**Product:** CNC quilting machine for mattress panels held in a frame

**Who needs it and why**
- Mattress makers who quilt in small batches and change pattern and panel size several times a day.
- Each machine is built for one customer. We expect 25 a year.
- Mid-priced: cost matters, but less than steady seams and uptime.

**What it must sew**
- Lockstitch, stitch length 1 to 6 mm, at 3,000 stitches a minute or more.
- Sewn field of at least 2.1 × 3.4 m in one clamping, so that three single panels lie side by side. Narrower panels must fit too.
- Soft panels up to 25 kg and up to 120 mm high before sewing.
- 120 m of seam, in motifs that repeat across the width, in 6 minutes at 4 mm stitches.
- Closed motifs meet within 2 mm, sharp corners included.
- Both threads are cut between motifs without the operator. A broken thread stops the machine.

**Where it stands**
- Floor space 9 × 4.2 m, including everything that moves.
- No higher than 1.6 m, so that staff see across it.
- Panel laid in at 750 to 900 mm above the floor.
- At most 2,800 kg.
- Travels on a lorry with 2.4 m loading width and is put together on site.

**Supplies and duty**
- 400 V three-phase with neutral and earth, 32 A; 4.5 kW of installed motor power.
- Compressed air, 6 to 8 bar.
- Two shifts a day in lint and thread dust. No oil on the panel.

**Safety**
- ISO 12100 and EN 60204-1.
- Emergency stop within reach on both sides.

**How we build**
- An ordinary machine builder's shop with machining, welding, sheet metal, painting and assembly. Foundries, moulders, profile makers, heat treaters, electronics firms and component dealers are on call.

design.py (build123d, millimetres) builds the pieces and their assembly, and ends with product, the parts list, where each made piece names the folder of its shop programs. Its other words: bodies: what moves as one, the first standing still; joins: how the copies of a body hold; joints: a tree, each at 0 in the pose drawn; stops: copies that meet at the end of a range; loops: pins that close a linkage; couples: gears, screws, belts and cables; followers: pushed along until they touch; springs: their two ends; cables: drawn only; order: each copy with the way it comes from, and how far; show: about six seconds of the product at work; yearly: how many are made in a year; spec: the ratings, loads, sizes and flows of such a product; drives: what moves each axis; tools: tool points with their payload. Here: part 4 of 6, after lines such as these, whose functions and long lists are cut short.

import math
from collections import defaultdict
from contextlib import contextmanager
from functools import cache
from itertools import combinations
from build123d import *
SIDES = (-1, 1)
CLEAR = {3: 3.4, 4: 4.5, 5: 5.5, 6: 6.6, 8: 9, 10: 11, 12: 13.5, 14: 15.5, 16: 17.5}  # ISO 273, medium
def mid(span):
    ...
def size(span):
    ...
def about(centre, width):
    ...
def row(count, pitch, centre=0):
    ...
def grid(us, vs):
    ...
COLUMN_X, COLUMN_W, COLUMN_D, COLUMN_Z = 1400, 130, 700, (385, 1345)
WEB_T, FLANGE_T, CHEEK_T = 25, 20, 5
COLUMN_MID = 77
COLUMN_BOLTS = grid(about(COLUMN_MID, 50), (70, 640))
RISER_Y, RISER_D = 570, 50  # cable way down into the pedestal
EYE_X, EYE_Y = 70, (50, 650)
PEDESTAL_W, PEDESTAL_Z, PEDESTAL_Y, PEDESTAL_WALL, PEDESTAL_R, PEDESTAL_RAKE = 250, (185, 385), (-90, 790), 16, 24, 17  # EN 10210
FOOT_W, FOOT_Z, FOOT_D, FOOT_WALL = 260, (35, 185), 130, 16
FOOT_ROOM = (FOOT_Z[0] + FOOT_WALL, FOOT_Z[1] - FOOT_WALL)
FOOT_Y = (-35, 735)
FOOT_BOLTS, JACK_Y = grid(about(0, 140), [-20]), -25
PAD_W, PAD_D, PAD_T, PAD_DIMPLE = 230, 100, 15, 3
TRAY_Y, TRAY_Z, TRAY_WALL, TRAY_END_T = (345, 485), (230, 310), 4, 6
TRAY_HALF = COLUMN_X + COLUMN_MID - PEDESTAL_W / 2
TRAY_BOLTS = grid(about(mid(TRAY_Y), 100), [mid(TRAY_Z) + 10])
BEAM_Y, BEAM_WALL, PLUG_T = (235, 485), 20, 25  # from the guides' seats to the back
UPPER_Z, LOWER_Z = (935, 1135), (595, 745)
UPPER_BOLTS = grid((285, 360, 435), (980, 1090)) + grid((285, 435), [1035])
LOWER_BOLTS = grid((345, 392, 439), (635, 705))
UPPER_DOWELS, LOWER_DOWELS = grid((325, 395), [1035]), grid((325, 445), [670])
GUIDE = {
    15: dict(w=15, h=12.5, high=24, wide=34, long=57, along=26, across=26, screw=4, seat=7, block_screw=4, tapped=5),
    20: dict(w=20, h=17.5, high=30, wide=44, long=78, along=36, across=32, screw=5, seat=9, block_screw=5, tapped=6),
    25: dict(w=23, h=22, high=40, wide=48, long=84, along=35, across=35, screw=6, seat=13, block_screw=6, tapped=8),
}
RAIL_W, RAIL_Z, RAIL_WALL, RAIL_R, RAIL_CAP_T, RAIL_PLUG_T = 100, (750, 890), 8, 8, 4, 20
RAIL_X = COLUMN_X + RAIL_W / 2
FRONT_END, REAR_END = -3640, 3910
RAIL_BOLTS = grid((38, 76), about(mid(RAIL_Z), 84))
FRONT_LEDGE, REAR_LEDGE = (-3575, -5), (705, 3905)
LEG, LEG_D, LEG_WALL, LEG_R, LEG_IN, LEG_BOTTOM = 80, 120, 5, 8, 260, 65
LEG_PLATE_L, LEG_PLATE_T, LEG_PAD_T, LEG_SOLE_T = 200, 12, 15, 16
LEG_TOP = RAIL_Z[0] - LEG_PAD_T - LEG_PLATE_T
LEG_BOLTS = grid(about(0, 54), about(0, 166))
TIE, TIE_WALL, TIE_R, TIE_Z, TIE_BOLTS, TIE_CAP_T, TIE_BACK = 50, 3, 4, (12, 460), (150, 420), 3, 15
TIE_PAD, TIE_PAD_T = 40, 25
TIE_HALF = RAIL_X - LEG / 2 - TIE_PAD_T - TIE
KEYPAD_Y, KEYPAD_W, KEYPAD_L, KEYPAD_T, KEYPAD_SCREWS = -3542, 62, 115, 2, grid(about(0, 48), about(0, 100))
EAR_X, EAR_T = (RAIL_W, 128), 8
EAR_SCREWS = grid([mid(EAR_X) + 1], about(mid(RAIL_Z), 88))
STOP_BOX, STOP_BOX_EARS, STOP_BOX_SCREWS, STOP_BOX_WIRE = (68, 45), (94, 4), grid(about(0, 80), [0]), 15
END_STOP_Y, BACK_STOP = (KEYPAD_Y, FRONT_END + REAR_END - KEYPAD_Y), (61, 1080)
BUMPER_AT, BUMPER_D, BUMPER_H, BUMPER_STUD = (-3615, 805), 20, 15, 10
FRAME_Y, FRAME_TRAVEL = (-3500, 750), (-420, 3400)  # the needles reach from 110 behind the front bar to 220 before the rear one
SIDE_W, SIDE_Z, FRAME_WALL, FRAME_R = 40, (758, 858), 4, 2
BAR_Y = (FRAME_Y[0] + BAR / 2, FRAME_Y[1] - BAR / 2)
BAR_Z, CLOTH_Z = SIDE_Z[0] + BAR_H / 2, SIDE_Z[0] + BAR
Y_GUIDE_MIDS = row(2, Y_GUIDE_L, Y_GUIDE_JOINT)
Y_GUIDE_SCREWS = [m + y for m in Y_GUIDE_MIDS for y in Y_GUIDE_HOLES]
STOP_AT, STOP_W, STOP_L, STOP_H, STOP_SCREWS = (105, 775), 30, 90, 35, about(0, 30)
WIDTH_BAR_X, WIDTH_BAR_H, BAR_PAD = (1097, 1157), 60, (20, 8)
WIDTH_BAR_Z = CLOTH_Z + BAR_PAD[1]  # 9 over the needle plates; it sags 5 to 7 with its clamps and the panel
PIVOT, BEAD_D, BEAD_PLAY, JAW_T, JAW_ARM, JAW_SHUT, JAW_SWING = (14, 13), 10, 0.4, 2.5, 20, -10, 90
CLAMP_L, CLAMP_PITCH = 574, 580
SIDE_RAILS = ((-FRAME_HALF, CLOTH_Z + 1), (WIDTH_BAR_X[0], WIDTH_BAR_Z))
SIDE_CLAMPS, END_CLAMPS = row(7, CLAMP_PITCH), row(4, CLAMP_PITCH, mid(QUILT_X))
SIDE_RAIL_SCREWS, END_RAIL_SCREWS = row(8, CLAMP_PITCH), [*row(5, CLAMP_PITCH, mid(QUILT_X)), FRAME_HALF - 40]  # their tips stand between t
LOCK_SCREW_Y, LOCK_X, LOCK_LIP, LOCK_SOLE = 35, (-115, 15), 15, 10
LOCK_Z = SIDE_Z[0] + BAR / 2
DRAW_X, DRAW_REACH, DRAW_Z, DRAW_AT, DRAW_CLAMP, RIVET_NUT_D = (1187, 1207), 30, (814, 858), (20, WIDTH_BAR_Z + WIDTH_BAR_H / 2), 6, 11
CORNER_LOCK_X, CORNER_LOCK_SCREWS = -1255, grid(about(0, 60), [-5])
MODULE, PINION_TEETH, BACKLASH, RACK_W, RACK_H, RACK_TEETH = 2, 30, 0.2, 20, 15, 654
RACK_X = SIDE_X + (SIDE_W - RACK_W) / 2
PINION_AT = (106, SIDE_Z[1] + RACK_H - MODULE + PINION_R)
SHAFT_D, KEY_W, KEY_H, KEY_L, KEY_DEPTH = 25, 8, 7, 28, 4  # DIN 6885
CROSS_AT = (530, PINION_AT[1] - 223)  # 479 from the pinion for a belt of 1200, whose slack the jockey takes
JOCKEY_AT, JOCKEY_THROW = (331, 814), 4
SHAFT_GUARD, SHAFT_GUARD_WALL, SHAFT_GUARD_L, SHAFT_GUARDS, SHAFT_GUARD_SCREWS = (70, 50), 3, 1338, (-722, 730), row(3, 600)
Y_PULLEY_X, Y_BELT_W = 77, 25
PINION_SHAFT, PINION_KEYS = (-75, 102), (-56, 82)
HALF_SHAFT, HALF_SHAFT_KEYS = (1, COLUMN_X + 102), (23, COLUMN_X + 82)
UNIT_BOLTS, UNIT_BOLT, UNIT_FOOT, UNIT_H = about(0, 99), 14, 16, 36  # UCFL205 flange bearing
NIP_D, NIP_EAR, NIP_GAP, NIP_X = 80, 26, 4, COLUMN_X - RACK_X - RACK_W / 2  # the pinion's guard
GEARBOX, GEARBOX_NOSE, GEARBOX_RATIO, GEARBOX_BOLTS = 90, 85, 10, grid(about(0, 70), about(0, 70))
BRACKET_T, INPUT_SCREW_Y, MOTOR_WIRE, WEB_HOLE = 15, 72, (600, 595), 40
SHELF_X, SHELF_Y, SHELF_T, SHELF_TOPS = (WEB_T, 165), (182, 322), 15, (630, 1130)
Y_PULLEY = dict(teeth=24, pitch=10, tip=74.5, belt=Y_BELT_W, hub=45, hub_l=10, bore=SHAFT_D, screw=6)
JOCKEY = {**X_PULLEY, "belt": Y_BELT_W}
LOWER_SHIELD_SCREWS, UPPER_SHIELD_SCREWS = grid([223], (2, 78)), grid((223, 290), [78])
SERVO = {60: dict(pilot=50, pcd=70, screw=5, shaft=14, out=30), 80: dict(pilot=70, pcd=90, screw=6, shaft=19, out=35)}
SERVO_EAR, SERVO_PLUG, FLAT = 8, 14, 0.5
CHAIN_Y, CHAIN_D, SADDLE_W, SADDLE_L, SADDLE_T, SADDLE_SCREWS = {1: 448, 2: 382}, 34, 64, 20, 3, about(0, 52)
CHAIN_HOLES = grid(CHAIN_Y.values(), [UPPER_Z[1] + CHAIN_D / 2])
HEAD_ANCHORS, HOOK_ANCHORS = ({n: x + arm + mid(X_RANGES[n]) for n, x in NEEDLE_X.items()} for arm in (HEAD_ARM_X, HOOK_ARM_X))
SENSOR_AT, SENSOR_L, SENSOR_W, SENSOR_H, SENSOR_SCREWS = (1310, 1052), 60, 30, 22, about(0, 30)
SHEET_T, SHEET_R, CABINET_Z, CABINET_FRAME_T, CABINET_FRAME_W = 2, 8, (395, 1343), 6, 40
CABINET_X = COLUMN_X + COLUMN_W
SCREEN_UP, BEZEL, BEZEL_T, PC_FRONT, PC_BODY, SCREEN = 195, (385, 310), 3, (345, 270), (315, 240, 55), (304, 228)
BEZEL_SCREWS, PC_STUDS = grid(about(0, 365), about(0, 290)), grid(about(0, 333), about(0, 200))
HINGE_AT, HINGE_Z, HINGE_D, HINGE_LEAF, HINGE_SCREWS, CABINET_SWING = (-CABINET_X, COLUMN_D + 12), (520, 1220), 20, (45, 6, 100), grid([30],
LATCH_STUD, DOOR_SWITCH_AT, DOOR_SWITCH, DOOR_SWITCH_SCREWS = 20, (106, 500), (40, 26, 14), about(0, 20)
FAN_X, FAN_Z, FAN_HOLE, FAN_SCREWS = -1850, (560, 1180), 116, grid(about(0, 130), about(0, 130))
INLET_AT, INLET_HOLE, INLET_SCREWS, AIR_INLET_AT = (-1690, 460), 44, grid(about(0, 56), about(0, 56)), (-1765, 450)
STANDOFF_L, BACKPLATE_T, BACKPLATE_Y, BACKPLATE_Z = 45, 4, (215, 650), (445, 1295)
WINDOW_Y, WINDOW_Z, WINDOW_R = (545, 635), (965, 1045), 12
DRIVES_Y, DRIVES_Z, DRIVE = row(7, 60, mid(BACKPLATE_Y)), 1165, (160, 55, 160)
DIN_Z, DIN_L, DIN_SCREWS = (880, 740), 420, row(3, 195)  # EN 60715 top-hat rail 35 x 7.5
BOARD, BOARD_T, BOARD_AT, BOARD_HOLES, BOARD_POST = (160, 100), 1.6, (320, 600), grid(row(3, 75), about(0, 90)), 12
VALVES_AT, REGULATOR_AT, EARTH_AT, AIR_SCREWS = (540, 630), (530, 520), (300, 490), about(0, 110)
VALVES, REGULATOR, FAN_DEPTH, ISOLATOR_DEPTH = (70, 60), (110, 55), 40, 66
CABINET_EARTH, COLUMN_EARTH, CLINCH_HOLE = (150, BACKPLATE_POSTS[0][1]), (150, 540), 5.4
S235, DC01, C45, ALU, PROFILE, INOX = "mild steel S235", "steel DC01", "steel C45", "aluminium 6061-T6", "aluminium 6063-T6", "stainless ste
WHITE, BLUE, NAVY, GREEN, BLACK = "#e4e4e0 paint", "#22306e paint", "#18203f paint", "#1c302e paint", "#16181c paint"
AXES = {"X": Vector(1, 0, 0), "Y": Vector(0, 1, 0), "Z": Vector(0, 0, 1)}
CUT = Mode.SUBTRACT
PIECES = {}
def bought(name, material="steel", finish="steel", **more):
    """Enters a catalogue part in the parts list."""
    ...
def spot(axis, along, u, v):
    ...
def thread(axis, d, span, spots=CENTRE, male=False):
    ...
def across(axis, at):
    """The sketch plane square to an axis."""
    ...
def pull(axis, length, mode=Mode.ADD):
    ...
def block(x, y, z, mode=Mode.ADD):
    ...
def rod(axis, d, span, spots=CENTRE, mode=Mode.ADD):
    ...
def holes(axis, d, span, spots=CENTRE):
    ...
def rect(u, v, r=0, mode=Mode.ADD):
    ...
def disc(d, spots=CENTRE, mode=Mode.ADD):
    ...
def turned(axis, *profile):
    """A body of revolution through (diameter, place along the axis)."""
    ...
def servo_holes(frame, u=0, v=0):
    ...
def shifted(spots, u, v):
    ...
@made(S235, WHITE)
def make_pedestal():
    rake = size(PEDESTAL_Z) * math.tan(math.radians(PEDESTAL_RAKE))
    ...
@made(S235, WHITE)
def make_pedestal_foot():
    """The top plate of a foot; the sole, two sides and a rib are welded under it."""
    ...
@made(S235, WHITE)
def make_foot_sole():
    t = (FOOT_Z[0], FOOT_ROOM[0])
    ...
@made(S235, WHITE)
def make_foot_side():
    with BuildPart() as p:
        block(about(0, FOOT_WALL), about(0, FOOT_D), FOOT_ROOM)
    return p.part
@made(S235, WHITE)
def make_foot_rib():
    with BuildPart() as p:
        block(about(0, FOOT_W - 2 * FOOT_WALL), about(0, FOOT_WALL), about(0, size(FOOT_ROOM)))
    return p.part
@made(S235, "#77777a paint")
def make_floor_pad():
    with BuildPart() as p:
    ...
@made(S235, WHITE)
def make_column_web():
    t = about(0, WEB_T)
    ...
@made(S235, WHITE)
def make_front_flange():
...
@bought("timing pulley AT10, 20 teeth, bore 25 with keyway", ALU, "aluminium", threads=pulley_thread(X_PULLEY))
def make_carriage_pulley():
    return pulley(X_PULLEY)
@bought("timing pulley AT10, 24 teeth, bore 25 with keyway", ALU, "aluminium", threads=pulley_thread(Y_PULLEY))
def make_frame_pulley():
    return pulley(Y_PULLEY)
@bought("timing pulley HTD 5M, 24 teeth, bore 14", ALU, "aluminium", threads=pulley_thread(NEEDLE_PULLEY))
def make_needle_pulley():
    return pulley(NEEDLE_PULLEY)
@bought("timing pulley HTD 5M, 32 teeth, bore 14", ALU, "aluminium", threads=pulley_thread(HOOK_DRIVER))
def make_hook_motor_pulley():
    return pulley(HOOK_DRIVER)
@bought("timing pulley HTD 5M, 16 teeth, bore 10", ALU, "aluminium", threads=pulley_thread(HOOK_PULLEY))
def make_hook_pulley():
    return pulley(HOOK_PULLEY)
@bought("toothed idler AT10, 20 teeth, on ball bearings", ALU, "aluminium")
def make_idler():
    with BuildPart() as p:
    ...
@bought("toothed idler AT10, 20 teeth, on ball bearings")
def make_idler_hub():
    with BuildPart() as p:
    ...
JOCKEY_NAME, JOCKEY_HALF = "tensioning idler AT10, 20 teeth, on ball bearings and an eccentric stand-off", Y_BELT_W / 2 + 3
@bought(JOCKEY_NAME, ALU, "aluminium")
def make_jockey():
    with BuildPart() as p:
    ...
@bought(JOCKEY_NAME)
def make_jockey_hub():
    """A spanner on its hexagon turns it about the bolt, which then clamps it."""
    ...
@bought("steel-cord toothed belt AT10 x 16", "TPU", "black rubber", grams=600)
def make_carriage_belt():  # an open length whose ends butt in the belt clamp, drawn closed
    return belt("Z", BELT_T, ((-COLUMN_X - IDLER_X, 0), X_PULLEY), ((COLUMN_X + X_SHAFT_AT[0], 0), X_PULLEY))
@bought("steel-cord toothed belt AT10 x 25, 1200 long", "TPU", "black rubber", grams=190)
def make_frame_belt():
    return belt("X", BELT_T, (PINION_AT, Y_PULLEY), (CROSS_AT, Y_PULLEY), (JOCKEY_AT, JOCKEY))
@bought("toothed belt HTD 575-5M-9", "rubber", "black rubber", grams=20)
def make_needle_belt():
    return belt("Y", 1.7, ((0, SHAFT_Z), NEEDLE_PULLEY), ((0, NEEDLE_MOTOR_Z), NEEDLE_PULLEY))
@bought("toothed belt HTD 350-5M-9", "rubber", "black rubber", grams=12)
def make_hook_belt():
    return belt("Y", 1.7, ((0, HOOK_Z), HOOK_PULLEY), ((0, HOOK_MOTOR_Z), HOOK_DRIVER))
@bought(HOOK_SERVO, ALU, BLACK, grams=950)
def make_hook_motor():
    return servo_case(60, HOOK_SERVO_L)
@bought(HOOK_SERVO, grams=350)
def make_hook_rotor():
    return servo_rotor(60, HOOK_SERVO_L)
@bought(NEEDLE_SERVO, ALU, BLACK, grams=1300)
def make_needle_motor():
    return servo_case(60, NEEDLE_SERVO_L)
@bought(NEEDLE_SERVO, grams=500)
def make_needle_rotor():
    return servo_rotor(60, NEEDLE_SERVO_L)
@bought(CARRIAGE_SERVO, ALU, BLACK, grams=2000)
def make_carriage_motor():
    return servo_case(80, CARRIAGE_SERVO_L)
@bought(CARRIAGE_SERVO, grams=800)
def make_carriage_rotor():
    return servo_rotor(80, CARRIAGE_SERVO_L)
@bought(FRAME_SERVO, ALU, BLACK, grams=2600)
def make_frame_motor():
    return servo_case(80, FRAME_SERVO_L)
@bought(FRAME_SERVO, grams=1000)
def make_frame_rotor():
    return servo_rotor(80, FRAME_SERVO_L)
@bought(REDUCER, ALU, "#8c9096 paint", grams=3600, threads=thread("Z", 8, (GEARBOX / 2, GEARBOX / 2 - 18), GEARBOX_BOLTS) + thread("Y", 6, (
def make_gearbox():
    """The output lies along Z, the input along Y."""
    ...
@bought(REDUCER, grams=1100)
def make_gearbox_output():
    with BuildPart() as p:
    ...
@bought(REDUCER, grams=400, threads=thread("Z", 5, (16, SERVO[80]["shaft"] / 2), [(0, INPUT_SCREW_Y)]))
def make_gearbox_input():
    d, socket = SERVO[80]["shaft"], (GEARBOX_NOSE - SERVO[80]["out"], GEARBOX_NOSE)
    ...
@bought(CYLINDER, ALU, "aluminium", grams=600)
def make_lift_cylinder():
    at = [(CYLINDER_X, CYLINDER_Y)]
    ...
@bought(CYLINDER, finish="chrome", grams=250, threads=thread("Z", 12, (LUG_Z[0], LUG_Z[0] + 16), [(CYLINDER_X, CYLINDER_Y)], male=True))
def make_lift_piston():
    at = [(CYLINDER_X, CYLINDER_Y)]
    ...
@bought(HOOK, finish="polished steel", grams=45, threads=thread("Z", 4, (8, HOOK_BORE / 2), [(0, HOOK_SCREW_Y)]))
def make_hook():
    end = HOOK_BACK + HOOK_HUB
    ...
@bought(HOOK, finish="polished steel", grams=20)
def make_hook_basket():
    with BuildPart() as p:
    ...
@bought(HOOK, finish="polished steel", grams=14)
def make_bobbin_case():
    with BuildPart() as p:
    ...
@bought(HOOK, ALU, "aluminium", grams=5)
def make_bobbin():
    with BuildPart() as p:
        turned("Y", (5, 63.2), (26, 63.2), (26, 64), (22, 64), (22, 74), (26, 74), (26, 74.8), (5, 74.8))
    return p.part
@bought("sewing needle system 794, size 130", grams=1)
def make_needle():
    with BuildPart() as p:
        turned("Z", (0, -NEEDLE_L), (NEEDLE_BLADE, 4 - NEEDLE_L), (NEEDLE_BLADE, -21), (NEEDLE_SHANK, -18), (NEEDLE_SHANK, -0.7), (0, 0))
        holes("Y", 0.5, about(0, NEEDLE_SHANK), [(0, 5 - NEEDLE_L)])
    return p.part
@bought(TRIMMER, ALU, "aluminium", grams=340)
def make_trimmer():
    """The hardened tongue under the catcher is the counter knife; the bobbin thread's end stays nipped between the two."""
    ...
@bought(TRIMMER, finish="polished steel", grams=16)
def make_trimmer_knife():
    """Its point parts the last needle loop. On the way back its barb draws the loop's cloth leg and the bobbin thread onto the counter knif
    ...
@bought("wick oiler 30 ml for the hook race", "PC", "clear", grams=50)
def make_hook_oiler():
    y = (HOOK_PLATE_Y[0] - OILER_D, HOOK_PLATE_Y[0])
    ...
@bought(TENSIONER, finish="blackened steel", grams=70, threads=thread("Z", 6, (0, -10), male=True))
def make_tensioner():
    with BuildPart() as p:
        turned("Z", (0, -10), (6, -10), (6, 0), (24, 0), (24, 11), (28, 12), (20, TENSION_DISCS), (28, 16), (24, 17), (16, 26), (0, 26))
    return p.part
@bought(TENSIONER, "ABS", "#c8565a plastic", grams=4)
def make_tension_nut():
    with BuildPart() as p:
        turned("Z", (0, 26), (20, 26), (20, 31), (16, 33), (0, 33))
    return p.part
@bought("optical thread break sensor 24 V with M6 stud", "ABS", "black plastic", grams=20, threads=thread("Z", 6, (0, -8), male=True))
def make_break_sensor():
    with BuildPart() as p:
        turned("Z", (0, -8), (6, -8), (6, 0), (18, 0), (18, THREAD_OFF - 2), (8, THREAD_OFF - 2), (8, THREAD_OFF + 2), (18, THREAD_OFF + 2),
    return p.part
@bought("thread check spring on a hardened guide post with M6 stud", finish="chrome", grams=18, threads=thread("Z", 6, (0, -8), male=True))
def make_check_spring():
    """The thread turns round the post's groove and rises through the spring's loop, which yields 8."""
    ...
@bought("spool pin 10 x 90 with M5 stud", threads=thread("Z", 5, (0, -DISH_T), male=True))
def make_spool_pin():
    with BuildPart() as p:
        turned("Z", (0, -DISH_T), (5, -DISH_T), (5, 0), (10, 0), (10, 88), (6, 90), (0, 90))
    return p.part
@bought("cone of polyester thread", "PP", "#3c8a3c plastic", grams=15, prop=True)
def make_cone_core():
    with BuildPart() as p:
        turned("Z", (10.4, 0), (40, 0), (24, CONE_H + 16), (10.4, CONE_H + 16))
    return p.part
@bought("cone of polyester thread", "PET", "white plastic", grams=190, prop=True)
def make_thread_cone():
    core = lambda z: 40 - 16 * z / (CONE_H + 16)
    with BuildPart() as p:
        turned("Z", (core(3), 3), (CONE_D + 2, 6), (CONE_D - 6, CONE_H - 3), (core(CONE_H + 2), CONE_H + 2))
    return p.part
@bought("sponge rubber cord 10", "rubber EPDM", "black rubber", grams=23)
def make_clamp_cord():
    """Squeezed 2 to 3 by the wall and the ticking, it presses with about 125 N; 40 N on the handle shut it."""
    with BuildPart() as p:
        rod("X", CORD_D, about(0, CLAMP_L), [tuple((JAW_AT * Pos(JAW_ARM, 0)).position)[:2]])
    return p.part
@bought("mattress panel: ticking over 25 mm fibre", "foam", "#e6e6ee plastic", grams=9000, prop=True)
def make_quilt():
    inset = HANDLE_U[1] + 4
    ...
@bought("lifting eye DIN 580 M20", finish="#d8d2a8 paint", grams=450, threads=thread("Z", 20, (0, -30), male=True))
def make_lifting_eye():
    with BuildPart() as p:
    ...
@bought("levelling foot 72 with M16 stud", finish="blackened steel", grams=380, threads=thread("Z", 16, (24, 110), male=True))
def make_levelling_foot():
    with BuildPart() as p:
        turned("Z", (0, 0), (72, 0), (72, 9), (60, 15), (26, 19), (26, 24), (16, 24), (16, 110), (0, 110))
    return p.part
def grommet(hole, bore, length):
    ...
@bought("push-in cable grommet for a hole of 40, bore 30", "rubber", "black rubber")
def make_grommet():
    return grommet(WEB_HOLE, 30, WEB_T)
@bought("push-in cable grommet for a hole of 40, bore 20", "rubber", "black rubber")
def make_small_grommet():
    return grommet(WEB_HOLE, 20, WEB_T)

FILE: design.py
@bought("push-in cable grommet for a hole of 50", "rubber", "black rubber")
def make_large_grommet():
    return grommet(RISER_D, 40, TRAY_END_T + PEDESTAL_WALL)


@bought("push-in blind grommet for a hole of 40", "rubber", "black rubber")
def make_blind_grommet():
    return grommet(WEB_HOLE, 0, 12)


@bought("edge trim for plate of 4", "rubber", "black rubber")
def make_backplate_trim():
    wide, high = size(WINDOW_Y), size(WINDOW_Z)
    with BuildPart() as p:
        for grow, span in ((0, (-BACKPLATE_T, 0)), (4, (0, 2))):
            with BuildSketch(across("Z", span[0])):
                RectangleRounded(wide + 2 * grow, high + 2 * grow, WINDOW_R + grow)
                RectangleRounded(wide - 4, high - 4, WINDOW_R - 2, mode=CUT)
            extrude(amount=size(span))
    return p.part


@bought("end saddle with strain relief for a cable chain of 34", "PA6", "black plastic")
def make_chain_saddle():
    with BuildPart() as p:
        with BuildSketch(across("X", -SADDLE_L / 2)):
            rect(about(0, SADDLE_W), (0, SADDLE_T))
            for d, mode in ((CHAIN_D + 2 * SADDLE_T, Mode.ADD), (CHAIN_D + 0.2, CUT)):
                rect(about(0, d), (0, CHAIN_D / 2), mode=mode)
                disc(d, [(0, CHAIN_D / 2)], mode)
            rect(about(0, SADDLE_W), (-SADDLE_T, 0), mode=CUT)
        pull("X", SADDLE_L)
        holes("Z", CLEAR[4], (0, SADDLE_T), grid([0], SADDLE_SCREWS))
    return p.part


def tube_plug(w, h):
    with BuildPart() as p:
        block(about(0, w), (0, 2), about(0, h))
        block(about(0, w - 2 * FRAME_WALL), (-12, 0), about(0, h - 2 * FRAME_WALL))
    return p.part


@bought("ribbed tube plug 100 x 40", "LDPE", "#22306e plastic")
def make_side_plug():
    return tube_plug(SIDE_W, size(SIDE_Z))


@bought("ribbed tube plug 60 x 60", "LDPE", "#22306e plastic")
def make_width_bar_plug():
    return tube_plug(size(WIDTH_BAR_X), WIDTH_BAR_H)


def star_knob(stud):
    with BuildPart() as p:
        turned("Z", (0, -stud), (8, -stud), (8, 0), (18, 0), (18, 12), (42, 14), (42, 24), (34, 27), (0, 27))
        with PolarLocations(25, 6):
            Cylinder(8, 30, align=(Align.CENTER, Align.CENTER, Align.MIN), mode=CUT)
    return p.part


LOCK_STUD, DRAW_STUD, CLAMP_STUD = 90, 65, 55


@bought("star knob 42 with M8 x 90 stud", finish="#a01c1c plastic", grams=65, threads=thread("Z", 8, (40 - LOCK_STUD, -LOCK_STUD), male=True))
def make_lock_knob():
    return star_knob(LOCK_STUD)


@bought("star knob 42 with M8 x 65 stud", finish="black plastic", grams=55, threads=thread("Z", 8, (0, -DRAW_STUD), male=True))
def make_draw_knob():
    return star_knob(DRAW_STUD)


@bought("star knob 42 with M8 x 55 stud and brass tip", finish="black plastic", grams=50, threads=thread("Z", 8, (0, -CLAMP_STUD), male=True))
def make_clamp_knob():
    return star_knob(CLAMP_STUD)


@bought("blind rivet nut M8", finish="zinc steel", threads=thread("Z", 8, (1.5, -14)))
def make_rivet_nut():
    with BuildPart() as p:
        turned("Z", (8, -14), (RIVET_NUT_D, -14), (RIVET_NUT_D, 0), (15, 0), (15, 1.5), (8, 1.5))
    return p.part


@bought("star knob 42 with M8 x 20 stud", finish="black plastic", grams=35, threads=thread("Z", 8, (0, -LATCH_STUD), male=True))
def make_latch_knob():
    return star_knob(LATCH_STUD)


HINGE = "butt hinge 100 x 90 with headed pin, steel, 1500 N"


def hinge_leaf(s):
    """The leaf on that side of the axis, with the lower knuckle on the right and the upper one on the left."""
    (wide, t, high), face = HINGE_LEAF, COLUMN_D - HINGE_AT[1]
    y, half = (face, face + t), (0, -s * high / 2)
    block((s * (HINGE_D / 2 + 1), s * wide), y, about(0, high))
    block((0, s * wide), y, half)
    rod("Z", HINGE_D, half)
    holes("Y", CLEAR[6], y, [(s * u, v) for u, v in HINGE_SCREWS])


@bought(HINGE, finish="zinc steel")
def make_fixed_leaf():
    with BuildPart() as p:
        hinge_leaf(1)
        rod("Z", 12, (0, HINGE_LEAF[2] / 2 + 0.5))
        rod("Z", 16, (HINGE_LEAF[2] / 2 + 0.5, HINGE_LEAF[2] / 2 + 4))
    return p.part


@bought(HINGE, finish="zinc steel")
def make_swinging_leaf():
    with BuildPart() as p:
        hinge_leaf(-1)
        holes("Z", 12.1, (0, HINGE_LEAF[2] / 2))
    return p.part


@bought("inductive safety switch 24 V, two outputs, range 8", "PBT-GF30", "yellow plastic", grams=60)
def make_door_switch():
    """Sees the shut control cabinet's steel frame."""
    long, wide, high = DOOR_SWITCH
    with BuildPart() as p:
        block(about(0, long), about(0, wide), (0, high))
        holes("Z", CLEAR[4], (0, high), grid(DOOR_SWITCH_SCREWS, [0]))
    return p.part


@bought("toggle corner lock 130 x 62", "zinc", BLACK, grams=420)
def make_corner_lock():
    with BuildPart() as p:
        block(about(0, 128), about(4, 62), (0, 14))
        block((-64, -44), about(4, 62), (14, 26))
        holes("Z", CLEAR[4], (0, 14), CORNER_LOCK_SCREWS)
    return p.part


@bought("toggle corner lock 130 x 62", finish="chrome", grams=110)
def make_corner_lock_bail():
    with BuildPart() as p:
        rod("X", 10, (-44, 62), grid((-14, 26), [19]))
        block((56, 64), (-19, 31), (14, 24))
    return p.part


@bought("membrane keypad on its plate, start and stop", "PET", "#9a9a98 plastic", grams=25)
def make_keypad():
    with BuildPart() as p:
        block(about(0, KEYPAD_W), about(0, KEYPAD_L), (0, KEYPAD_T))
        holes("Z", CLEAR[3], (0, KEYPAD_T), KEYPAD_SCREWS)
    return p.part


@bought("membrane keypad on its plate, start and stop", "PET", "#c02828 plastic", grams=1)
def make_stop_key():
    with BuildPart() as p:
        block(about(0, 30), about(26, 28), (KEYPAD_T, KEYPAD_T + 1.5))
    return p.part


@bought("membrane keypad on its plate, start and stop", "PET", "#3c7a48 plastic", grams=1)
def make_start_key():
    with BuildPart() as p:
        block(about(0, 30), about(-26, 28), (KEYPAD_T, KEYPAD_T + 1.5))
    return p.part


@bought("inductive home sensor 24 V PNP, range 15", "PBT-GF30", "#50565e plastic", grams=70)
def make_limit_sensor():
    with BuildPart() as p:
        block(about(0, SENSOR_L), about(0, SENSOR_W), (0, SENSOR_H))
        holes("Z", CLEAR[4], (0, SENSOR_H), grid(SENSOR_SCREWS, [0]))
    return p.part


@bought("inductive home sensor 24 V PNP, range 15", "PBT-GF30", "#c8a040 plastic", grams=15)
def make_sensor_head():
    with BuildPart() as p:
        block((SENSOR_L / 2, SENSOR_L / 2 + 18), about(0, SENSOR_W + 10), (0, SENSOR_H + 4))
    return p.part


# ======== Bought controls and electrics ========
BUTTON_DEPTH, BARREL = 45, thread("Z", 22, (0, -16), male=True)
PC = "15-inch touch panel PC 24 V 40 W with network and USB"
ISOLATOR = "rotary handle for the isolator, red on yellow, lockable, with a detent at on and off"
HANDLE_TURN, HANDLE_LUG, HANDLE_SHAFT = 90, 30, 8


def control(*head, depth=BUTTON_DEPTH):
    with BuildPart() as p:
        turned("Z", (0, -depth), (22, -depth), (22, 0), *head, (0, head[-1][1]))
    return p.part


PUSH = ((29, 0), (29, 6), (23, 7), (22, 11))


@bought("emergency stop button 40 mm, two NC contacts 24 V", "PC", "#b42420 plastic", grams=60, threads=BARREL)
def make_stop_button():
    return control((29, 0), (29, 8), (22, 9), (22, 16), (40, 18), (40, 25), (30, 30))


BOXED_STOP = "emergency stop button 40 mm in a box with two ears, two NC contacts 24 V"


@bought(BOXED_STOP, "PC", "yellow plastic", grams=120)
def make_stop_box():
    (wide, high), (long, ear) = STOP_BOX, STOP_BOX_EARS
    with BuildPart() as p:
        block(about(0, long), about(0, wide), (0, ear))
        block(about(0, wide), about(0, wide), (ear, high))
        holes("Z", CLEAR[4], (0, ear), STOP_BOX_SCREWS)
    return p.part


@bought(BOXED_STOP, "PC", "#b42420 plastic", grams=20)
def make_box_button():
    z = STOP_BOX[1]
    with BuildPart() as p:
        turned("Z", (0, z), (22, z), (22, z + 8), (40, z + 10), (40, z + 17), (30, z + 22), (0, z + 22))
    return p.part


@bought("push button 22 mm, red, 24 V", "PC", "#c83830 plastic", grams=35, threads=BARREL)
def make_red_button():
    return control(*PUSH)


@bought("push button 22 mm, green, 24 V", "PC", "#3c8048 plastic", grams=35, threads=BARREL)
def make_green_button():
    return control(*PUSH)


@bought("push button 22 mm, yellow, 24 V", "PC", "#c8b850 plastic", grams=35, threads=BARREL)
def make_yellow_button():
    return control(*PUSH)


@bought("jog selector 22 mm, 24 V", "PC", "#3c4048 plastic", grams=35, threads=BARREL)
def make_selector():
    return control((29, 0), (29, 6), (14, 8), (12, 20))


@bought("pilot lamp 22 mm, LED 24 V", "PC", "#b84848 plastic", grams=20, threads=BARREL)
def make_pilot_lamp():
    return control((26, 0), (26, 4), (18, 9))


@bought("USB panel socket 22 mm", "PC", "#3c4050 plastic", grams=25, threads=BARREL)
def make_usb_socket():
    return control((28, 0), (28, 6))


@bought("ring nut M22 x 1.5", "PA6", "black plastic", threads=thread("Z", 22, (0, 6)))
def make_ring_nut():
    return ring(30, 22, 6)


@bought("bulkhead air coupling M22 x 1.5", "brass C360", "brass", threads=BARREL)
def make_air_inlet():
    with BuildPart() as p:
        turned("Z", (8, -16), (22, -16), (22, 0), (28, 0), (28, 8), (12, 10), (12, 28), (8, 28))
    return p.part


@bought("mains inlet plug IEC 60309, five poles, 400 V 32 A", "PA6", "red plastic", grams=210)
def make_mains_inlet():
    with BuildPart() as p:
        block(about(0, 75), about(0, 75), (0, 6))
        turned("Z", (0, -20), (INLET_HOLE - 2, -20), (INLET_HOLE - 2, 6), (64, 6), (64, 60), (58, 60), (58, 14), (0, 14))
        rod("Z", 6, (14, 56), [(15 * math.cos(k * math.tau / 5), 15 * math.sin(k * math.tau / 5)) for k in range(5)])
        holes("Z", CLEAR[4], (0, 6), INLET_SCREWS)
    return p.part


@bought(ISOLATOR, "PC", "#e0cc48 plastic", grams=30, threads=BARREL)
def make_isolator_plate():
    with BuildPart() as p:
        with BuildSketch():
            RectangleRounded(66, 66, 6)
        extrude(amount=6)
        rod("Z", 22, (-16, 0))
        holes("Z", HANDLE_SHAFT + 0.1, (-16, 6))
        holes("Z", 12.2, (-6.1, -1.9))
        with Locations((0, 0, 2.9)):
            Cylinder(20.2, 4, HANDLE_LUG + HANDLE_TURN, align=None, mode=CUT)
    return p.part


@bought(ISOLATOR, "PC", "#a01c20 plastic", grams=25)
def make_isolator_knob():
    with BuildPart() as p:
        rod("Z", 50, (6.1, 16))
        block(about(0, 12), about(0, 46), (16, 32))
        rod("Z", HANDLE_SHAFT, (-30, 6.1))
        rod("Z", 12, (-6, -2))
        with Locations((0, 0, 3)):
            Cylinder(20, 4, HANDLE_LUG, align=None)
    return p.part


@bought("isolator switch, four poles, 400 V 40 A", "PA6", "grey plastic", grams=180, threads=thread("Z", 22, (0, -15)))
def make_isolator():
    with BuildPart() as p:
        block(about(0, 54), about(0, 54), (-ISOLATOR_DEPTH, 0))
        holes("Z", 22, (-15, 0))
        holes("Z", HANDLE_SHAFT + 0.1, (-29, 0))
    return p.part


@bought(PC, ALU, "#1c2a44 paint", grams=4300, threads=thread("Z", 4, (0, -10), PC_STUDS, male=True))
def make_panel_pc():
    with BuildPart() as p:
        block(about(0, PC_FRONT[0]), about(0, PC_FRONT[1]), (0, 4))
        block(about(0, PC_BODY[0]), about(0, PC_BODY[1]), (-PC_BODY[2], 0))
        block(about(0, SCREEN[0] + 3), about(0, SCREEN[1] + 3), (1, 4), CUT)
        rod("Z", 4, (-10, 0), PC_STUDS)
    return p.part


@bought(PC, "rubber", "black rubber", grams=8)
def make_screen_seal():
    with BuildPart() as p:
        block(about(0, SCREEN[0]), about(0, SCREEN[1]), (1, 2))
        block(about(0, SCREEN[0] - 12), about(0, SCREEN[1] - 12), (1, 2), CUT)
    return p.part


@bought(PC, "glass", "#0c100e plastic", grams=300)
def make_screen():
    with BuildPart() as p:
        block(about(0, SCREEN[0]), about(0, SCREEN[1]), (2, 3.5))
    return p.part


def louvre(depth):
    with BuildPart() as p:
        block(about(0, 150), about(0, 150), (0, 8))
        rod("Z", FAN_HOLE - 2, (-depth, 0))
        holes("Z", FAN_HOLE - 8, (-depth, 0))
        for y in row(8, 13):
            block(about(0, 104), about(y, 8), (0, 8), CUT)
        holes("Z", CLEAR[4], (0, 8), FAN_SCREWS)
    return p.part


@bought("filter fan 24 V 6 W, 120 mm", "ABS", "grey plastic", grams=420)
def make_fan():
    return louvre(FAN_DEPTH)


@bought("outlet filter 120 mm", "ABS", "grey plastic", grams=130)
def make_air_outlet():
    return louvre(10)


def post(d, flats, length, stud):
    with BuildPart() as p:
        hexagon(flats, (0, length))
        rod("Z", d, (-stud, 0))
        holes("Z", d, (length - 2 * d, length))
    return p.part


@bought("hexagon spacer M6 x 45, male and female", finish="zinc steel", threads=thread("Z", 6, (0, -8), male=True) + thread("Z", 6, (STANDOFF_L, STANDOFF_L - 12)))
def make_backplate_post():
    return post(6, 10, STANDOFF_L, 8)


@bought("hexagon spacer M3 x 12, male and female", "brass C360", "brass", threads=thread("Z", 3, (0, -5), male=True) + thread("Z", 3, (BOARD_POST, BOARD_POST - 6)))
def make_board_post():
    return post(3, 5.5, BOARD_POST, 5)


@bought("servo drive 230 V 1 kW, 6 A rated and 18 A peak, with safe torque off", ALU, "#30343a paint", grams=1300)
def make_servo_drive():
    deep, wide, high = DRIVE
    with BuildPart() as p:
        block(about(0, wide), about(0, high), (0, deep))
        block(about(0, wide), about(0, high + 28), (0, 3))
        for x in row(3, 5, -wide / 2 + 9):
            block(about(x, 2.5), about(0, high), (12, deep - 40), CUT)
        holes("Z", CLEAR[4], (0, 3), grid([0], about(0, high + 16)))
    return p.part


@bought("top-hat rail EN 60715 35 x 7.5", finish="zinc steel")
def make_mounting_rail():
    length = about(0, DIN_L)
    with BuildPart() as p:
        block(length, about(0, 27), (0, 7.5))
        block(length, about(0, 35), (6.5, 7.5))
        block(length, about(0, 25), (1, 7.5), CUT)
        holes("Z", CLEAR[4], (0, 1), grid(DIN_SCREWS, [0]))
    return p.part


# Devices on the rails: row, Y, width, height, depth
DEVICES = {"Motion controller": (0, 300, 130, 110, 90), "Safety relay": (0, 385, 23, 100, 115), "Contactor": (0, 430, 45, 85, 90), "Power supply": (0, 495, 60, 125, 115),
           "Control breaker": (0, 570, 18, 85, 70), "Main breaker": (1, 270, 72, 85, 70), "Drive breakers": (1, 385, 126, 85, 70), "Mains filter": (1, 490, 50, 100, 100), "Terminal row": (1, 580, 100, 60, 50)}


def rail_device(name):
    wide, high, deep = DEVICES[name][2:]
    with BuildPart() as p:
        block(about(0, wide), about(0, high), (5, deep))
        block(about(0, wide), about(0, 35), (6.5, 7.5), CUT)
        block(about(0, wide), about(0, 34), (5, 6.5), CUT)
    return p.part


@bought("8-axis motion controller 24 V 10 W with fieldbus", "PC", "#3a5a7a plastic", grams=520)
def make_motion_controller():
    return rail_device("Motion controller")


@bought("two-channel safety relay 24 V", "PC", "yellow plastic", grams=190)
def make_safety_relay():
    return rail_device("Safety relay")


@bought("contactor 400 V 32 A, coil 24 V", "PA6", "grey plastic", grams=480)
def make_contactor():
    return rail_device("Contactor")


@bought("power supply 230 V to 24 V 10 A", ALU, "aluminium", grams=950)
def make_power_supply():
    return rail_device("Power supply")


@bought("circuit breaker, four poles, 400 V 32 A", "PA6", "white plastic", grams=480)
def make_main_breaker():
    return rail_device("Main breaker")


@bought("circuit breaker 230 V 6 A", "PA6", "white plastic", grams=120)
def make_control_breaker():
    return rail_device("Control breaker")


@bought("row of seven circuit breakers 230 V 10 A", "PA6", "white plastic", grams=840)
def make_drive_breakers():
    return rail_device("Drive breakers")


@bought("three-phase mains filter 400 V 36 A", ALU, "aluminium", grams=900)
def make_mains_filter():
    return rail_device("Mains filter")


@bought("terminal row 6 mm2 with earth terminals", "PA6", "grey plastic", grams=200)
def make_terminal_row():
    return rail_device("Terminal row")


def air_gear(high, deep):
    with BuildPart() as p:
        block(about(0, 124), about(0, 30), (0, 3))
        block(about(0, 92), about(0, high), (3, deep))
        holes("Z", CLEAR[4], (0, 3), grid(AIR_SCREWS, [0]))
    return p.part


@bought("valve block, four 5/2 solenoid valves 24 V 2 W", ALU, "aluminium", grams=620)
def make_valve_block():
    return air_gear(*VALVES)


@bought("filter regulator with dump valve 24 V, G1/4, 6 to 8 bar", ALU, "aluminium", grams=540)
def make_air_regulator():
    return air_gear(*REGULATOR)


# ======== Assembly, in the order of the work ========
PLACES, BODIES, STEPS, JOINS, ACTIVE = defaultdict(list), {"base": []}, [[]], [], ["base"]
JOINTS, STOPS, COUPLES, LOOPS, FOLLOWERS, SPRINGS, DRIVES, TOOLS = [], [], [], [], [], [], [], []
UP, DOWN, FRONT, BACK, LEFT, RIGHT = (0, 0, 1), (0, 0, -1), (0, -1, 0), (0, 1, 0), (-1, 0, 0), (1, 0, 0)
HOME = Location()


def pose(at, z=UP, x=None):
    """A place whose Z, and X if given, point those ways."""
    return Plane(at, x_dir=x, z_dir=z).location


def minus(way):
    return tuple(-c for c in way)


def copy_of(piece, place, body=None):
    PLACES[piece].append(place)
    name = f"{piece}-{len(PLACES[piece])}"
    BODIES.setdefault(body or ACTIVE[-1], []).append(name)
    return name


def step(names, way=None, travel=60, **more):
    STEPS[-1].append({"put": list(names), **({"from": list(way), "travel": travel} if way and STEPS[-1] else {}), **more})
    return names


def put(piece, place, way=None, travel=60, body=None, **more):
    return step([copy_of(piece, place, body)], way, travel, **more)[0]


def put_each(piece, places, way, travel=60, **more):
    return step([copy_of(piece, place) for place in places], way, travel, **more)


def put_unit(place, way, travel, *pieces):
    """The parts of one bought unit; a part that moves comes with the name of its body."""
    return step([copy_of(p, place) if isinstance(p, str) else copy_of(p[0], place, p[1]) for p in pieces], way, travel)

def fasten(kind, d, length, points, way, travel=None, **more):
    """Standard fasteners at these points, with their heads toward the way they come from."""
    label = (f"M{d}x{length}" if length else f"M{d}") if kind != "Dowel" else f"{d}x{length}"
    PIECES[f"{kind} {label}"] = {"bought": f"{STANDARDS[kind]} {label}"}
    sink = Vector(way) * (0.1 if kind == "Sunk screw" else 0)
    return put_each(f"{kind} {label}", [pose(Vector(p) - sink, way) for p in points], None if "path" in more else way, travel or (length or 20) + 5, **more)


def screws(d, length, axis, at, spots, way, kind="Cap screw", **more):
    return fasten(kind, d, length, [spot(axis, at, *s) for s in spots], way, **more)


def seen(place, *point):
    return tuple((place * Pos(*point)).position)


def heading(place, way):
    return tuple(round(c, 6) for c in Vector(seen(place, *way)) - place.position)


def screws_on(place, d, length, z, spots, kind="Cap screw"):
    """Screws along the Z of a placed piece."""
    return fasten(kind, d, length, [seen(place, *s, z) for s in spots], heading(place, UP))


def set_screw(place, d, length, axis, tip, along):
    """A set screw across a hub whose axis is the Z of the place."""
    return fasten("Set screw", d, length, [seen(place, *spot(axis, tip + length, 0, along))], heading(place, tuple(AXES[axis])), length + 12)


def join(how, piece, *others):
    JOINS.extend([piece, other, how] for other in others)


@contextmanager
def group(name, way=None, travel=100, **more):
    """What is built aside on the bench and then put in as one."""
    STEPS.append([])
    yield
    steps, name = STEPS.pop(), f"{name} {sum(1 for _ in groups_named(name)) + 1}"
    GROUPS.append(name)
    ORDER.append({"group": name, "steps": steps})
    step(["@" + name], way, travel, **more)


def groups_named(name):
    return (g for g in GROUPS if g.rpartition(" ")[0] == name)


GROUPS, ORDER = [], []


@contextmanager
def moving(body):
    ACTIVE.append(body)
    yield
    ACTIVE.pop()


def joint(name, kind, on, at, axis, **more):
    JOINTS.append({"name": name, "type": kind, "on": on, "moves": name, "at": list(at), "axis": list(axis), **more})


def couple(follows, drive, ratio, between, **more):
    COUPLES.append({"follows": follows, "drive": drive, "ratio": ratio, "between": list(between), **more})


def stop(name, at, *between):
    STOPS.append({"joint": name, "at": at, "between": list(between)})


def drive(name, by, rated, peak, speed):
    DRIVES.append({"joint": name, "by": list(by), "rated": rated, "peak": peak, "speed": speed, "brake": False})


def out(s, x=0):
    """X of a place that lies so far outward of a column's inner face."""
    return s * (COLUMN_X + x)


def outward(s):
    return (s, 0, 0)


def mirrored(s, spots):
    return [(out(s, x), v) for x, v in spots]


def lying(s, z):
    """A flat piece of a column, turned over for the left side."""
    return Pos(out(s), 0, z) * Rot(0, 90 - 90 * s, 0)


def standing(s, x, y):
    return Pos(x, y, 0) * Rot(0, 0, 90 - 90 * s)


def fit_pulley(piece, wheel, place):
    name, (axis, along) = put(piece, place, heading(place, wheel.get("from", UP)), 60), hub_screw(wheel)
    keyed = wheel["bore"] == SHAFT_D
    set_screw(place, wheel["screw"], 10 if keyed else 6, axis, wheel["bore"] / 2 - (0 if keyed else FLAT), along)
    return name


def fit_belt(piece, place):
    return put(piece, place, in_place="wound")  # an endless belt goes on together with its second pulley


def fit_key(shaft, z):
    return put("Key", shaft * Pos(0, 0, z), heading(shaft, RIGHT), 15)


def fit_flange_bearing(place, body, way=None, travel=90):
    return put_unit(place, way or heading(place, UP), travel, "Bearing flange", ("Bearing insert", body))


def lock_insert(place, body):
    with moving(body):
        set_screw(place, 6, 6, "Y", SHAFT_D / 2, UNIT_SCREW_Z)


GEARBOX_MOTOR = pose((0, GEARBOX_NOSE, 0), FRONT, DOWN)


def fit_geared_motor(place, motor, shaft_body, motor_body, way):
    """Angle gearbox and its servo; gives the servo's two parts."""
    with group("geared motor", way, 400):
        _, output, wheel = put_unit(place, None, 0, "Gearbox", ("Gearbox output", shaft_body), ("Gearbox input", motor_body))
        servo = put_unit(place * GEARBOX_MOTOR, heading(place, BACK), 50, f"{motor} motor", (f"{motor} rotor", motor_body))
        screws_on(place * GEARBOX_MOTOR * Rot(180, 0, 0), 6, 20, SERVO_EAR, servo_holes(80))
        with moving(motor_body):
            fasten("Set screw", 5, 6, [seen(place, 0, INPUT_SCREW_Y, SERVO[80]["shaft"] / 2 + 6)], heading(place, UP), 45)
    joint(motor_body, "hinge", "base", seen(place, 0, GEARBOX_NOSE, 0), heading(place, BACK))
    couple(motor_body, shaft_body, GEARBOX_RATIO, (wheel, output), unit=True)
    return servo


def build_column(s):
    with group("column", outward(s), 300):
        web = put("Column web", Pos(out(s, WEB_T / 2), 0, 0))
        flanges = [put(piece, standing(s, out(s), y), outward(s), 130) for piece, y in (("Front flange", FLANGE_T / 2), ("Rear flange", COLUMN_D - FLANGE_T / 2))]
        ends = [put(piece, lying(s, z), outward(s), 130) for piece, z in (("Column base", COLUMN_Z[0] + FLANGE_T / 2), ("Column cap", COLUMN_Z[1] - FLANGE_T / 2))]
        shelves = put_each("Drive shelf", [lying(s, top - SHELF_T / 2) for top in SHELF_TOPS], outward(s), 160)
        join("weld", web, *flanges, *ends, *shelves)  # MAG fillet welds, here and in all steelwork
        for end in ends:
            join("weld", end, *flanges)
        if s < 0:
            join("weld", put("Column cheek", Pos(-CABINET_X, 0, 0), LEFT), flanges[0], ends[1])
    for bolts, dowels in ((UPPER_BOLTS, UPPER_DOWELS), (LOWER_BOLTS, LOWER_DOWELS)):
        screws(16, 50, "X", out(s, WEB_T), bolts, outward(s))
        for dowel in screws(12, 40, "X", out(s, WEB_T - 40), dowels, outward(s), "Dowel"):
            join("press", dowel, web)
    x = out(s, COLUMN_MID)
    with group("pedestal", DOWN, 100):
        put("Pedestal", Pos(x, 0, 0))
        for y, end in zip(FOOT_Y, SIDES):
            foot = standing(-end, x, y)
            with group("foot", DOWN):
                top = put("Pedestal foot", foot)
                walls = put_each("Foot side", [foot * Pos(u, 0, 0) for u in about(0, FOOT_W - FOOT_WALL)], DOWN)
                walls = [*walls, put("Foot rib", foot * Pos(0, 20, mid(FOOT_Z)), DOWN, 130)]
                for plate in (top, put("Foot sole", foot, DOWN)):
                    join("weld", plate, *walls)
                with group("jack screw", path=[[0, 0, 42], [0, end * 120, 0]]):
                    jack, = screws_on(foot, 16, 100, PAD_T - PAD_DIMPLE + 100, [(0, JACK_Y)], "Hex bolt")
                    fasten("Nut", 16, 0, [seen(foot, 0, JACK_Y, FOOT_ROOM[0] + NUT_H[16])], DOWN, 60)
            screws_on(foot, 16, 35, PEDESTAL_Z[0] + PEDESTAL_WALL, FOOT_BOLTS, "Hex bolt")
            join("rests", jack, put("Floor pad", foot * Pos(0, JACK_Y, 0), DOWN, 20))
    screws(16, 40, "Z", COLUMN_Z[0] + FLANGE_T, mirrored(s, COLUMN_BOLTS), UP)
    put_each("Lifting eye", [Pos(out(s, EYE_X), y, COLUMN_Z[1]) * Rot(0, 0, 110 if s > 0 and y == EYE_Y[0] else 0) for y in EYE_Y], UP, 40)


def fit_saddle(place):
    put("Chain saddle", place, heading(place, UP), 90)
    fasten("Cap screw", 4, 8, [seen(place, 0, y, SADDLE_T) for y in SADDLE_SCREWS], heading(place, UP), 90)


def build_bridge():
    for level, z, top in (("Lower", LOWER_Z, "Beam flange"), ("Upper", UPPER_Z, "Top flange")):
        with group("beam", UP, 300):
            front = put(f"{level} beam", HOME)
            flanges = [put(piece, Pos(0, 0, at), BACK) for piece, at in (("Beam flange", z[0]), (top, z[1] - BEAM_WALL))]
            plugs = put_each(f"{level} plug", [Pos(out(s, -PLUG_T / 2), 0, 0) for s in SIDES], BACK, size(BEAM_Y))
            back = put(f"{level} back", HOME, BACK)
            for plate in (front, back):
                join("weld", plate, *flanges, *plugs)
            if level == "Lower":
                join("weld", back, put("Gearbox bracket", Pos(GEARBOX / 2, *CROSS_AT), BACK))
    for s in SIDES:
        build_column(s)
    with group("tray", DOWN, 200):
        tray = put("Chain tray", HOME)
        for s in SIDES:
            join("weld", tray, put("Tray end", Pos(s * (TRAY_HALF - TRAY_END_T / 2), 0, 0), outward(s)))
    for s in SIDES:
        screws(8, 20, "X", s * (TRAY_HALF - TRAY_END_T), TRAY_BOLTS, outward(-s), path=[[-s * 400, 0, 0], [0, 0, 80]])
    join("press", put("Large grommet", Pos(out(-1, COLUMN_MID), RISER_Y, COLUMN_Z[0] + FLANGE_T), UP, 30), "Column base-1")
    join("press", put("Large grommet", pose((TRAY_END_T - TRAY_HALF, mid(TRAY_Y), mid(TRAY_Z)), RIGHT), RIGHT, 30), "Tray end-1")
    for s, web in zip(SIDES, ("Column web-1", "Column web-2")):
        for piece, spots in (("Grommet", CHAIN_HOLES), ("Small grommet", [MOTOR_WIRE])):
            join("press", web, *put_each(piece if s < 0 else "Blind grommet", [pose((out(s, WEB_T), *at), outward(s)) for at in spots], outward(s), 130))
        for level, top, spots in zip(("Lower", "Upper"), SHELF_TOPS, (LOWER_SHIELD_SCREWS, UPPER_SHIELD_SCREWS)):
            put(f"{level} shield", Pos(out(s, -SHEET_T / 2), 0, top), outward(-s))
            screws(4, 8, "X", out(s, -SHEET_T), shifted(spots, 0, top), outward(-s), "Button screw")
    screws(6, 12, "X", out(-1, WEB_T), [COLUMN_EARTH], LEFT)
    for anchors, z in ((HEAD_ANCHORS, UPPER_Z[1]), (HOOK_ANCHORS, TRAY_Z[0] + TRAY_WALL)):
        for n, x in anchors.items():
            fit_saddle(Pos(x, CHAIN_Y[n], z))


def fit_sensor(place, travel=30):
    put_unit(place, heading(place, UP), travel, "Limit sensor", "Sensor head")
    screws_on(place, 4, 30, SENSOR_H, grid(SENSOR_SCREWS, [0]))


def fit_stop_box(place):
    put_unit(place, heading(place, UP), 30, "Stop box", "Box button")
    screws_on(place, 4, 10, STOP_BOX_EARS[1], STOP_BOX_SCREWS)


def build_rails():
    for end, name, root, tip, ledge in ((-1, "Front", 0, FRONT_END, FRONT_LEDGE), (1, "Rear", COLUMN_D, REAR_END, REAR_LEDGE)):
        away, y = (0, end, 0), tip - end * LEG_IN
        tie_y = y - end * TIE_BACK
        for s in SIDES:
            x = s * RAIL_X
            with group("rail", away):
                tube_copy = put(f"{name} rail", Pos(x, 0, mid(RAIL_Z)) * Rot(0, 90 - 90 * s, 0))
                join("weld", tube_copy, put("Rail plug", standing(s, x, root + end * RAIL_PLUG_T / 2) * Pos(0, 0, mid(RAIL_Z)), minus(away)),
                     put("Rail cap", Pos(x, tip - end * RAIL_CAP_T / 2, mid(RAIL_Z)), away),
                     put(f"{name} ledge", standing(-s, out(s), mid(ledge)) * Pos(0, 0, RAIL_Z[0]), outward(-s)),
                     put("Leg pad", Pos(x, y, RAIL_Z[0] - LEG_PAD_T), DOWN))
                if end < 0:
                    join("weld", tube_copy, put("Rail ear", standing(s, out(s), -EAR_T / 2), outward(s)))
            screws(12, 40, "Y", root - end * FLANGE_T, mirrored(s, RAIL_BOLTS), minus(away))
            with group("leg", DOWN):
                join("weld", put("Leg", standing(s, x, y)), put("Leg plate", Pos(x, y, LEG_TOP), UP), put("Leg sole", Pos(x, y, LEG_BOTTOM), DOWN),
                     *put_each("Tie pad", [Pos(x - s * (LEG + TIE_PAD_T) / 2, tie_y, z) for z in TIE_BOLTS], outward(-s)))
                with group("levelling foot", DOWN):
                    put("Levelling foot", Pos(x, y, 0))
                    fasten("Nut", 16, 0, [(x, y, LEG_BOTTOM - NUT_H[16])], UP, 70)
            screws(10, 25, "Z", LEG_TOP, shifted(LEG_BOLTS, x, y), DOWN)
        with group("tie", away, 120):
            bar = put("Tie bar", Pos(0, tie_y, TIE_Z[0] + TIE / 2))
            for s in SIDES:
                x = s * (TIE_HALF + TIE / 2)
                upright = put("Tie post", standing(s, x, tie_y), outward(s))
                join("weld", upright, bar, put("Tie cap", Pos(x, tie_y, TIE_Z[1] - TIE_CAP_T), UP))
                join("weld", put("Gusset", standing(s, s * TIE_HALF, tie_y + end * 12) * Pos(0, 0, TIE_Z[0] + TIE), away), upright, bar)
        for s in SIDES:
            screws(10, 25, "X", s * (TIE_HALF + TIE - TIE_WALL), grid([tie_y], TIE_BOLTS), outward(-s), travel=130)
    for s in SIDES:
        for y in Y_GUIDE_MIDS:
            put("Frame guide", pose((out(s), y, mid(RAIL_Z)), outward(-s), BACK), outward(-s))
        screws(6, 25, "X", out(s, -GUIDE[25]["seat"]), grid(Y_GUIDE_SCREWS, [mid(RAIL_Z)]), outward(-s), travel=70)
        pad = Pos(s * RAIL_X, KEYPAD_Y, RAIL_Z[1])
        join("glue", *put_unit(pad, UP, 20, "Keypad", "Stop key", "Start key"))  # the keys are laminated on
        screws_on(pad, 3, 8, KEYPAD_T, KEYPAD_SCREWS)
        screws(8, 25, "Y", -EAR_T, mirrored(s, EAR_SCREWS), FRONT)
        put("Rail bumper", pose((out(s), *BUMPER_AT), outward(-s)), outward(-s), 20)
        for y in END_STOP_Y:
            fit_stop_box(pose((out(s, RAIL_W), y, mid(RAIL_Z)), outward(s), BACK))
        fit_stop_box(pose((out(s, BACK_STOP[0]), COLUMN_D, BACK_STOP[1]), BACK, UP))


CROSS_GEARBOX = pose((0, *CROSS_AT), RIGHT, DOWN)


def build_frame_drive():
    servo = fit_geared_motor(CROSS_GEARBOX, "Frame", "cross shaft", "frame motor", BACK)
    screws_on(CROSS_GEARBOX, 8, 30, GEARBOX / 2 + BRACKET_T, GEARBOX_BOLTS)
    joint("cross shaft", "hinge", "base", (0, *CROSS_AT), RIGHT)
    drive("frame", servo, 950, 2850, 500)
    put("Shaft guard", Pos(SHAFT_GUARDS[0], BEAM_Y[1], CROSS_AT[1]), path=[[0, 0, -150], [0, 400, 0]])  # under the motor's plugs
    put("Shaft guard", Pos(SHAFT_GUARDS[1], BEAM_Y[1], CROSS_AT[1]), BACK, 400)
    screws(5, 12, "Y", BEAM_Y[1] + SHAFT_GUARD_WALL, [(at + x, CROSS_AT[1]) for at in SHAFT_GUARDS for x in SHAFT_GUARD_SCREWS], BACK, travel=90)
    for s, side in zip(SIDES, ("left", "right")):
        body, half = f"{side} pinion", pose((0, *CROSS_AT), outward(s), DOWN)
        with moving("cross shaft"), group("half shaft", outward(s), HALF_SHAFT[1] + 100):
            put("Half shaft", half)
            fit_key(half, HALF_SHAFT_KEYS[0])
        bearing = pose((out(s, WEB_T), *CROSS_AT), outward(s), UP)
        fit_flange_bearing(bearing, "cross shaft")
        screws_on(bearing, UNIT_BOLT, 55, UNIT_FOOT, grid(UNIT_BOLTS, [0]), "Hex bolt")
        fasten("Nut", UNIT_BOLT, 0, [seen(bearing, x, 0, -WEB_T) for x in UNIT_BOLTS], outward(-s))
        lock_insert(bearing, "cross shaft")
        with moving("cross shaft"):
            fit_key(half, HALF_SHAFT_KEYS[1])
            lower = fit_pulley("Frame pulley", Y_PULLEY, half * Pos(0, 0, COLUMN_X + Y_PULLEY_X))
        bearings = [pose((out(s, x), *PINION_AT), outward(way), (0, way, 0)) for x, way in ((0, -s), (WEB_T, s))]
        for bearing in bearings:
            fit_flange_bearing(bearing, body, travel=50)
        put_each("Guard post", [bearings[0] * Pos(x, 0, UNIT_FOOT) for x in UNIT_BOLTS], outward(-s))
        put("Pinion guard", Pos(s * RACK_X, *PINION_AT), outward(-s))
        screws_on(bearings[0], UNIT_BOLT, 120, NIP_X + RACK_W, grid(UNIT_BOLTS, [0]), "Hex bolt")  # the play of their holes sets the mesh
        screws_on(bearings[1], UNIT_BOLT, 0, UNIT_FOOT, grid(UNIT_BOLTS, [0]), "Nut")
        shaft = pose((out(s), *PINION_AT), outward(s), (0, -s, 0))
        put("Pinion shaft", shaft, outward(s), 220, body)
        for bearing in bearings:
            lock_insert(bearing, body)
        with moving(body):
            for z in PINION_KEYS:
                fit_key(shaft, z)
            upper = fit_pulley("Frame pulley", Y_PULLEY, shaft * Pos(0, 0, Y_PULLEY_X))
        jockey, place = f"{side} jockey", pose((out(s, Y_PULLEY_X), *JOCKEY_AT), outward(s), BACK)
        wheel = put_unit(place, outward(s), 120, ("Jockey", jockey), "Jockey hub")[0]
        screws_on(place, 10, 90, JOCKEY_HALF, [(JOCKEY_THROW, 0)])
        band = fit_belt("Frame belt", Pos(out(s, Y_PULLEY_X), 0, 0))
        joint(jockey, "hinge", "base", place.position, RIGHT)
        couple(jockey, body, Y_PULLEY["teeth"] / JOCKEY["teeth"], (wheel, upper), belt=band)
        joint(body, "hinge", "base", (out(s), *PINION_AT), RIGHT)
        couple(*((body, "cross shaft", 1, (upper, lower)) if s < 0 else ("cross shaft", body, 1, (lower, upper))), belt=band)


def fit_lock(end):
    """At one end of the width bar: the strap clamp that locks it, and the block from which it is drawn."""
    y, face = BAR_Y[end > 0], FRAME_Y[end > 0]
    put("Lock jaw", standing(-end, mid(WIDTH_BAR_X) + sum(LOCK_X) * (end > 0), y) * Pos(0, 0, LOCK_Z), DOWN)
    put("Lock knob", Pos(mid(WIDTH_BAR_X), y - end * LOCK_SCREW_Y, WIDTH_BAR_Z + WIDTH_BAR_H), UP, LOCK_STUD + 10)
    put("Draw block", standing(-end, mid(DRAW_X), face), (0, end, 0), 40)
    put("Draw knob", pose((DRAW_X[1], face - end * DRAW_AT[0], DRAW_AT[1]), RIGHT), RIGHT, DRAW_STUD + 2)
    put("Clamp knob", Pos(mid(DRAW_X), face - end * DRAW_CLAMP, CLOTH_Z + CLAMP_STUD), UP, CLAMP_STUD + 5)


def fit_clamps(piece, place, along, way):
    """A clamp rail with its row of jaws, which slide in from its end."""
    with group("clamps", way):
        rail_copy, hinge = put(piece, place), heading(place, RIGHT)
        for x in sorted(along):
            here, name = place * Pos(x, 0, 0), f"jaw {len(PLACES['Cloth clamp']) + 1}"
            with moving(name), group("jaw", hinge, max(along) - x + 2 * CLAMP_PITCH):
                jaw, cord = put("Cloth clamp", here), put("Clamp cord", here, heading(place * Rot(JAW_SHUT, 0, 0), BACK), 30)
                join("glue", jaw, cord)
            joint(name, "hinge", "frame", seen(here, 0, *PIVOT), hinge, range=[0, JAW_SWING], holds_by=[cord, rail_copy])
            for at in (0, JAW_SWING):
                stop(name, at, jaw, rail_copy)
    return rail_copy


def fit_side_clamps(s):
    x, z = SIDE_RAILS[s > 0]
    fit_clamps("Clamp rail", pose((x, mid(FRAME_Y), z), UP, (0, s, 0)), SIDE_CLAMPS, outward(-s))
    screws(5, 20, "X", x + s * FRAME_WALL, [(mid(FRAME_Y) + y, z + PIVOT[1]) for y in SIDE_RAIL_SCREWS], outward(s), travel=90)


def fit_frame_stop(s):
    """Gives the front and the rear buffer."""
    with group("frame stop", DOWN):
        put("Stop block", pose((out(s), *STOP_AT), outward(-s), BACK))
        buffers = [put("Buffer", pose((out(s, -STOP_H / 2), STOP_AT[0] + end * STOP_L / 2, STOP_AT[1]), (0, end, 0)), (0, end, 0), 20) for end in SIDES]
    screws(8, 45, "X", out(s, WEB_T), shifted(grid(STOP_SCREWS, [0]), *STOP_AT), outward(s))
    return buffers
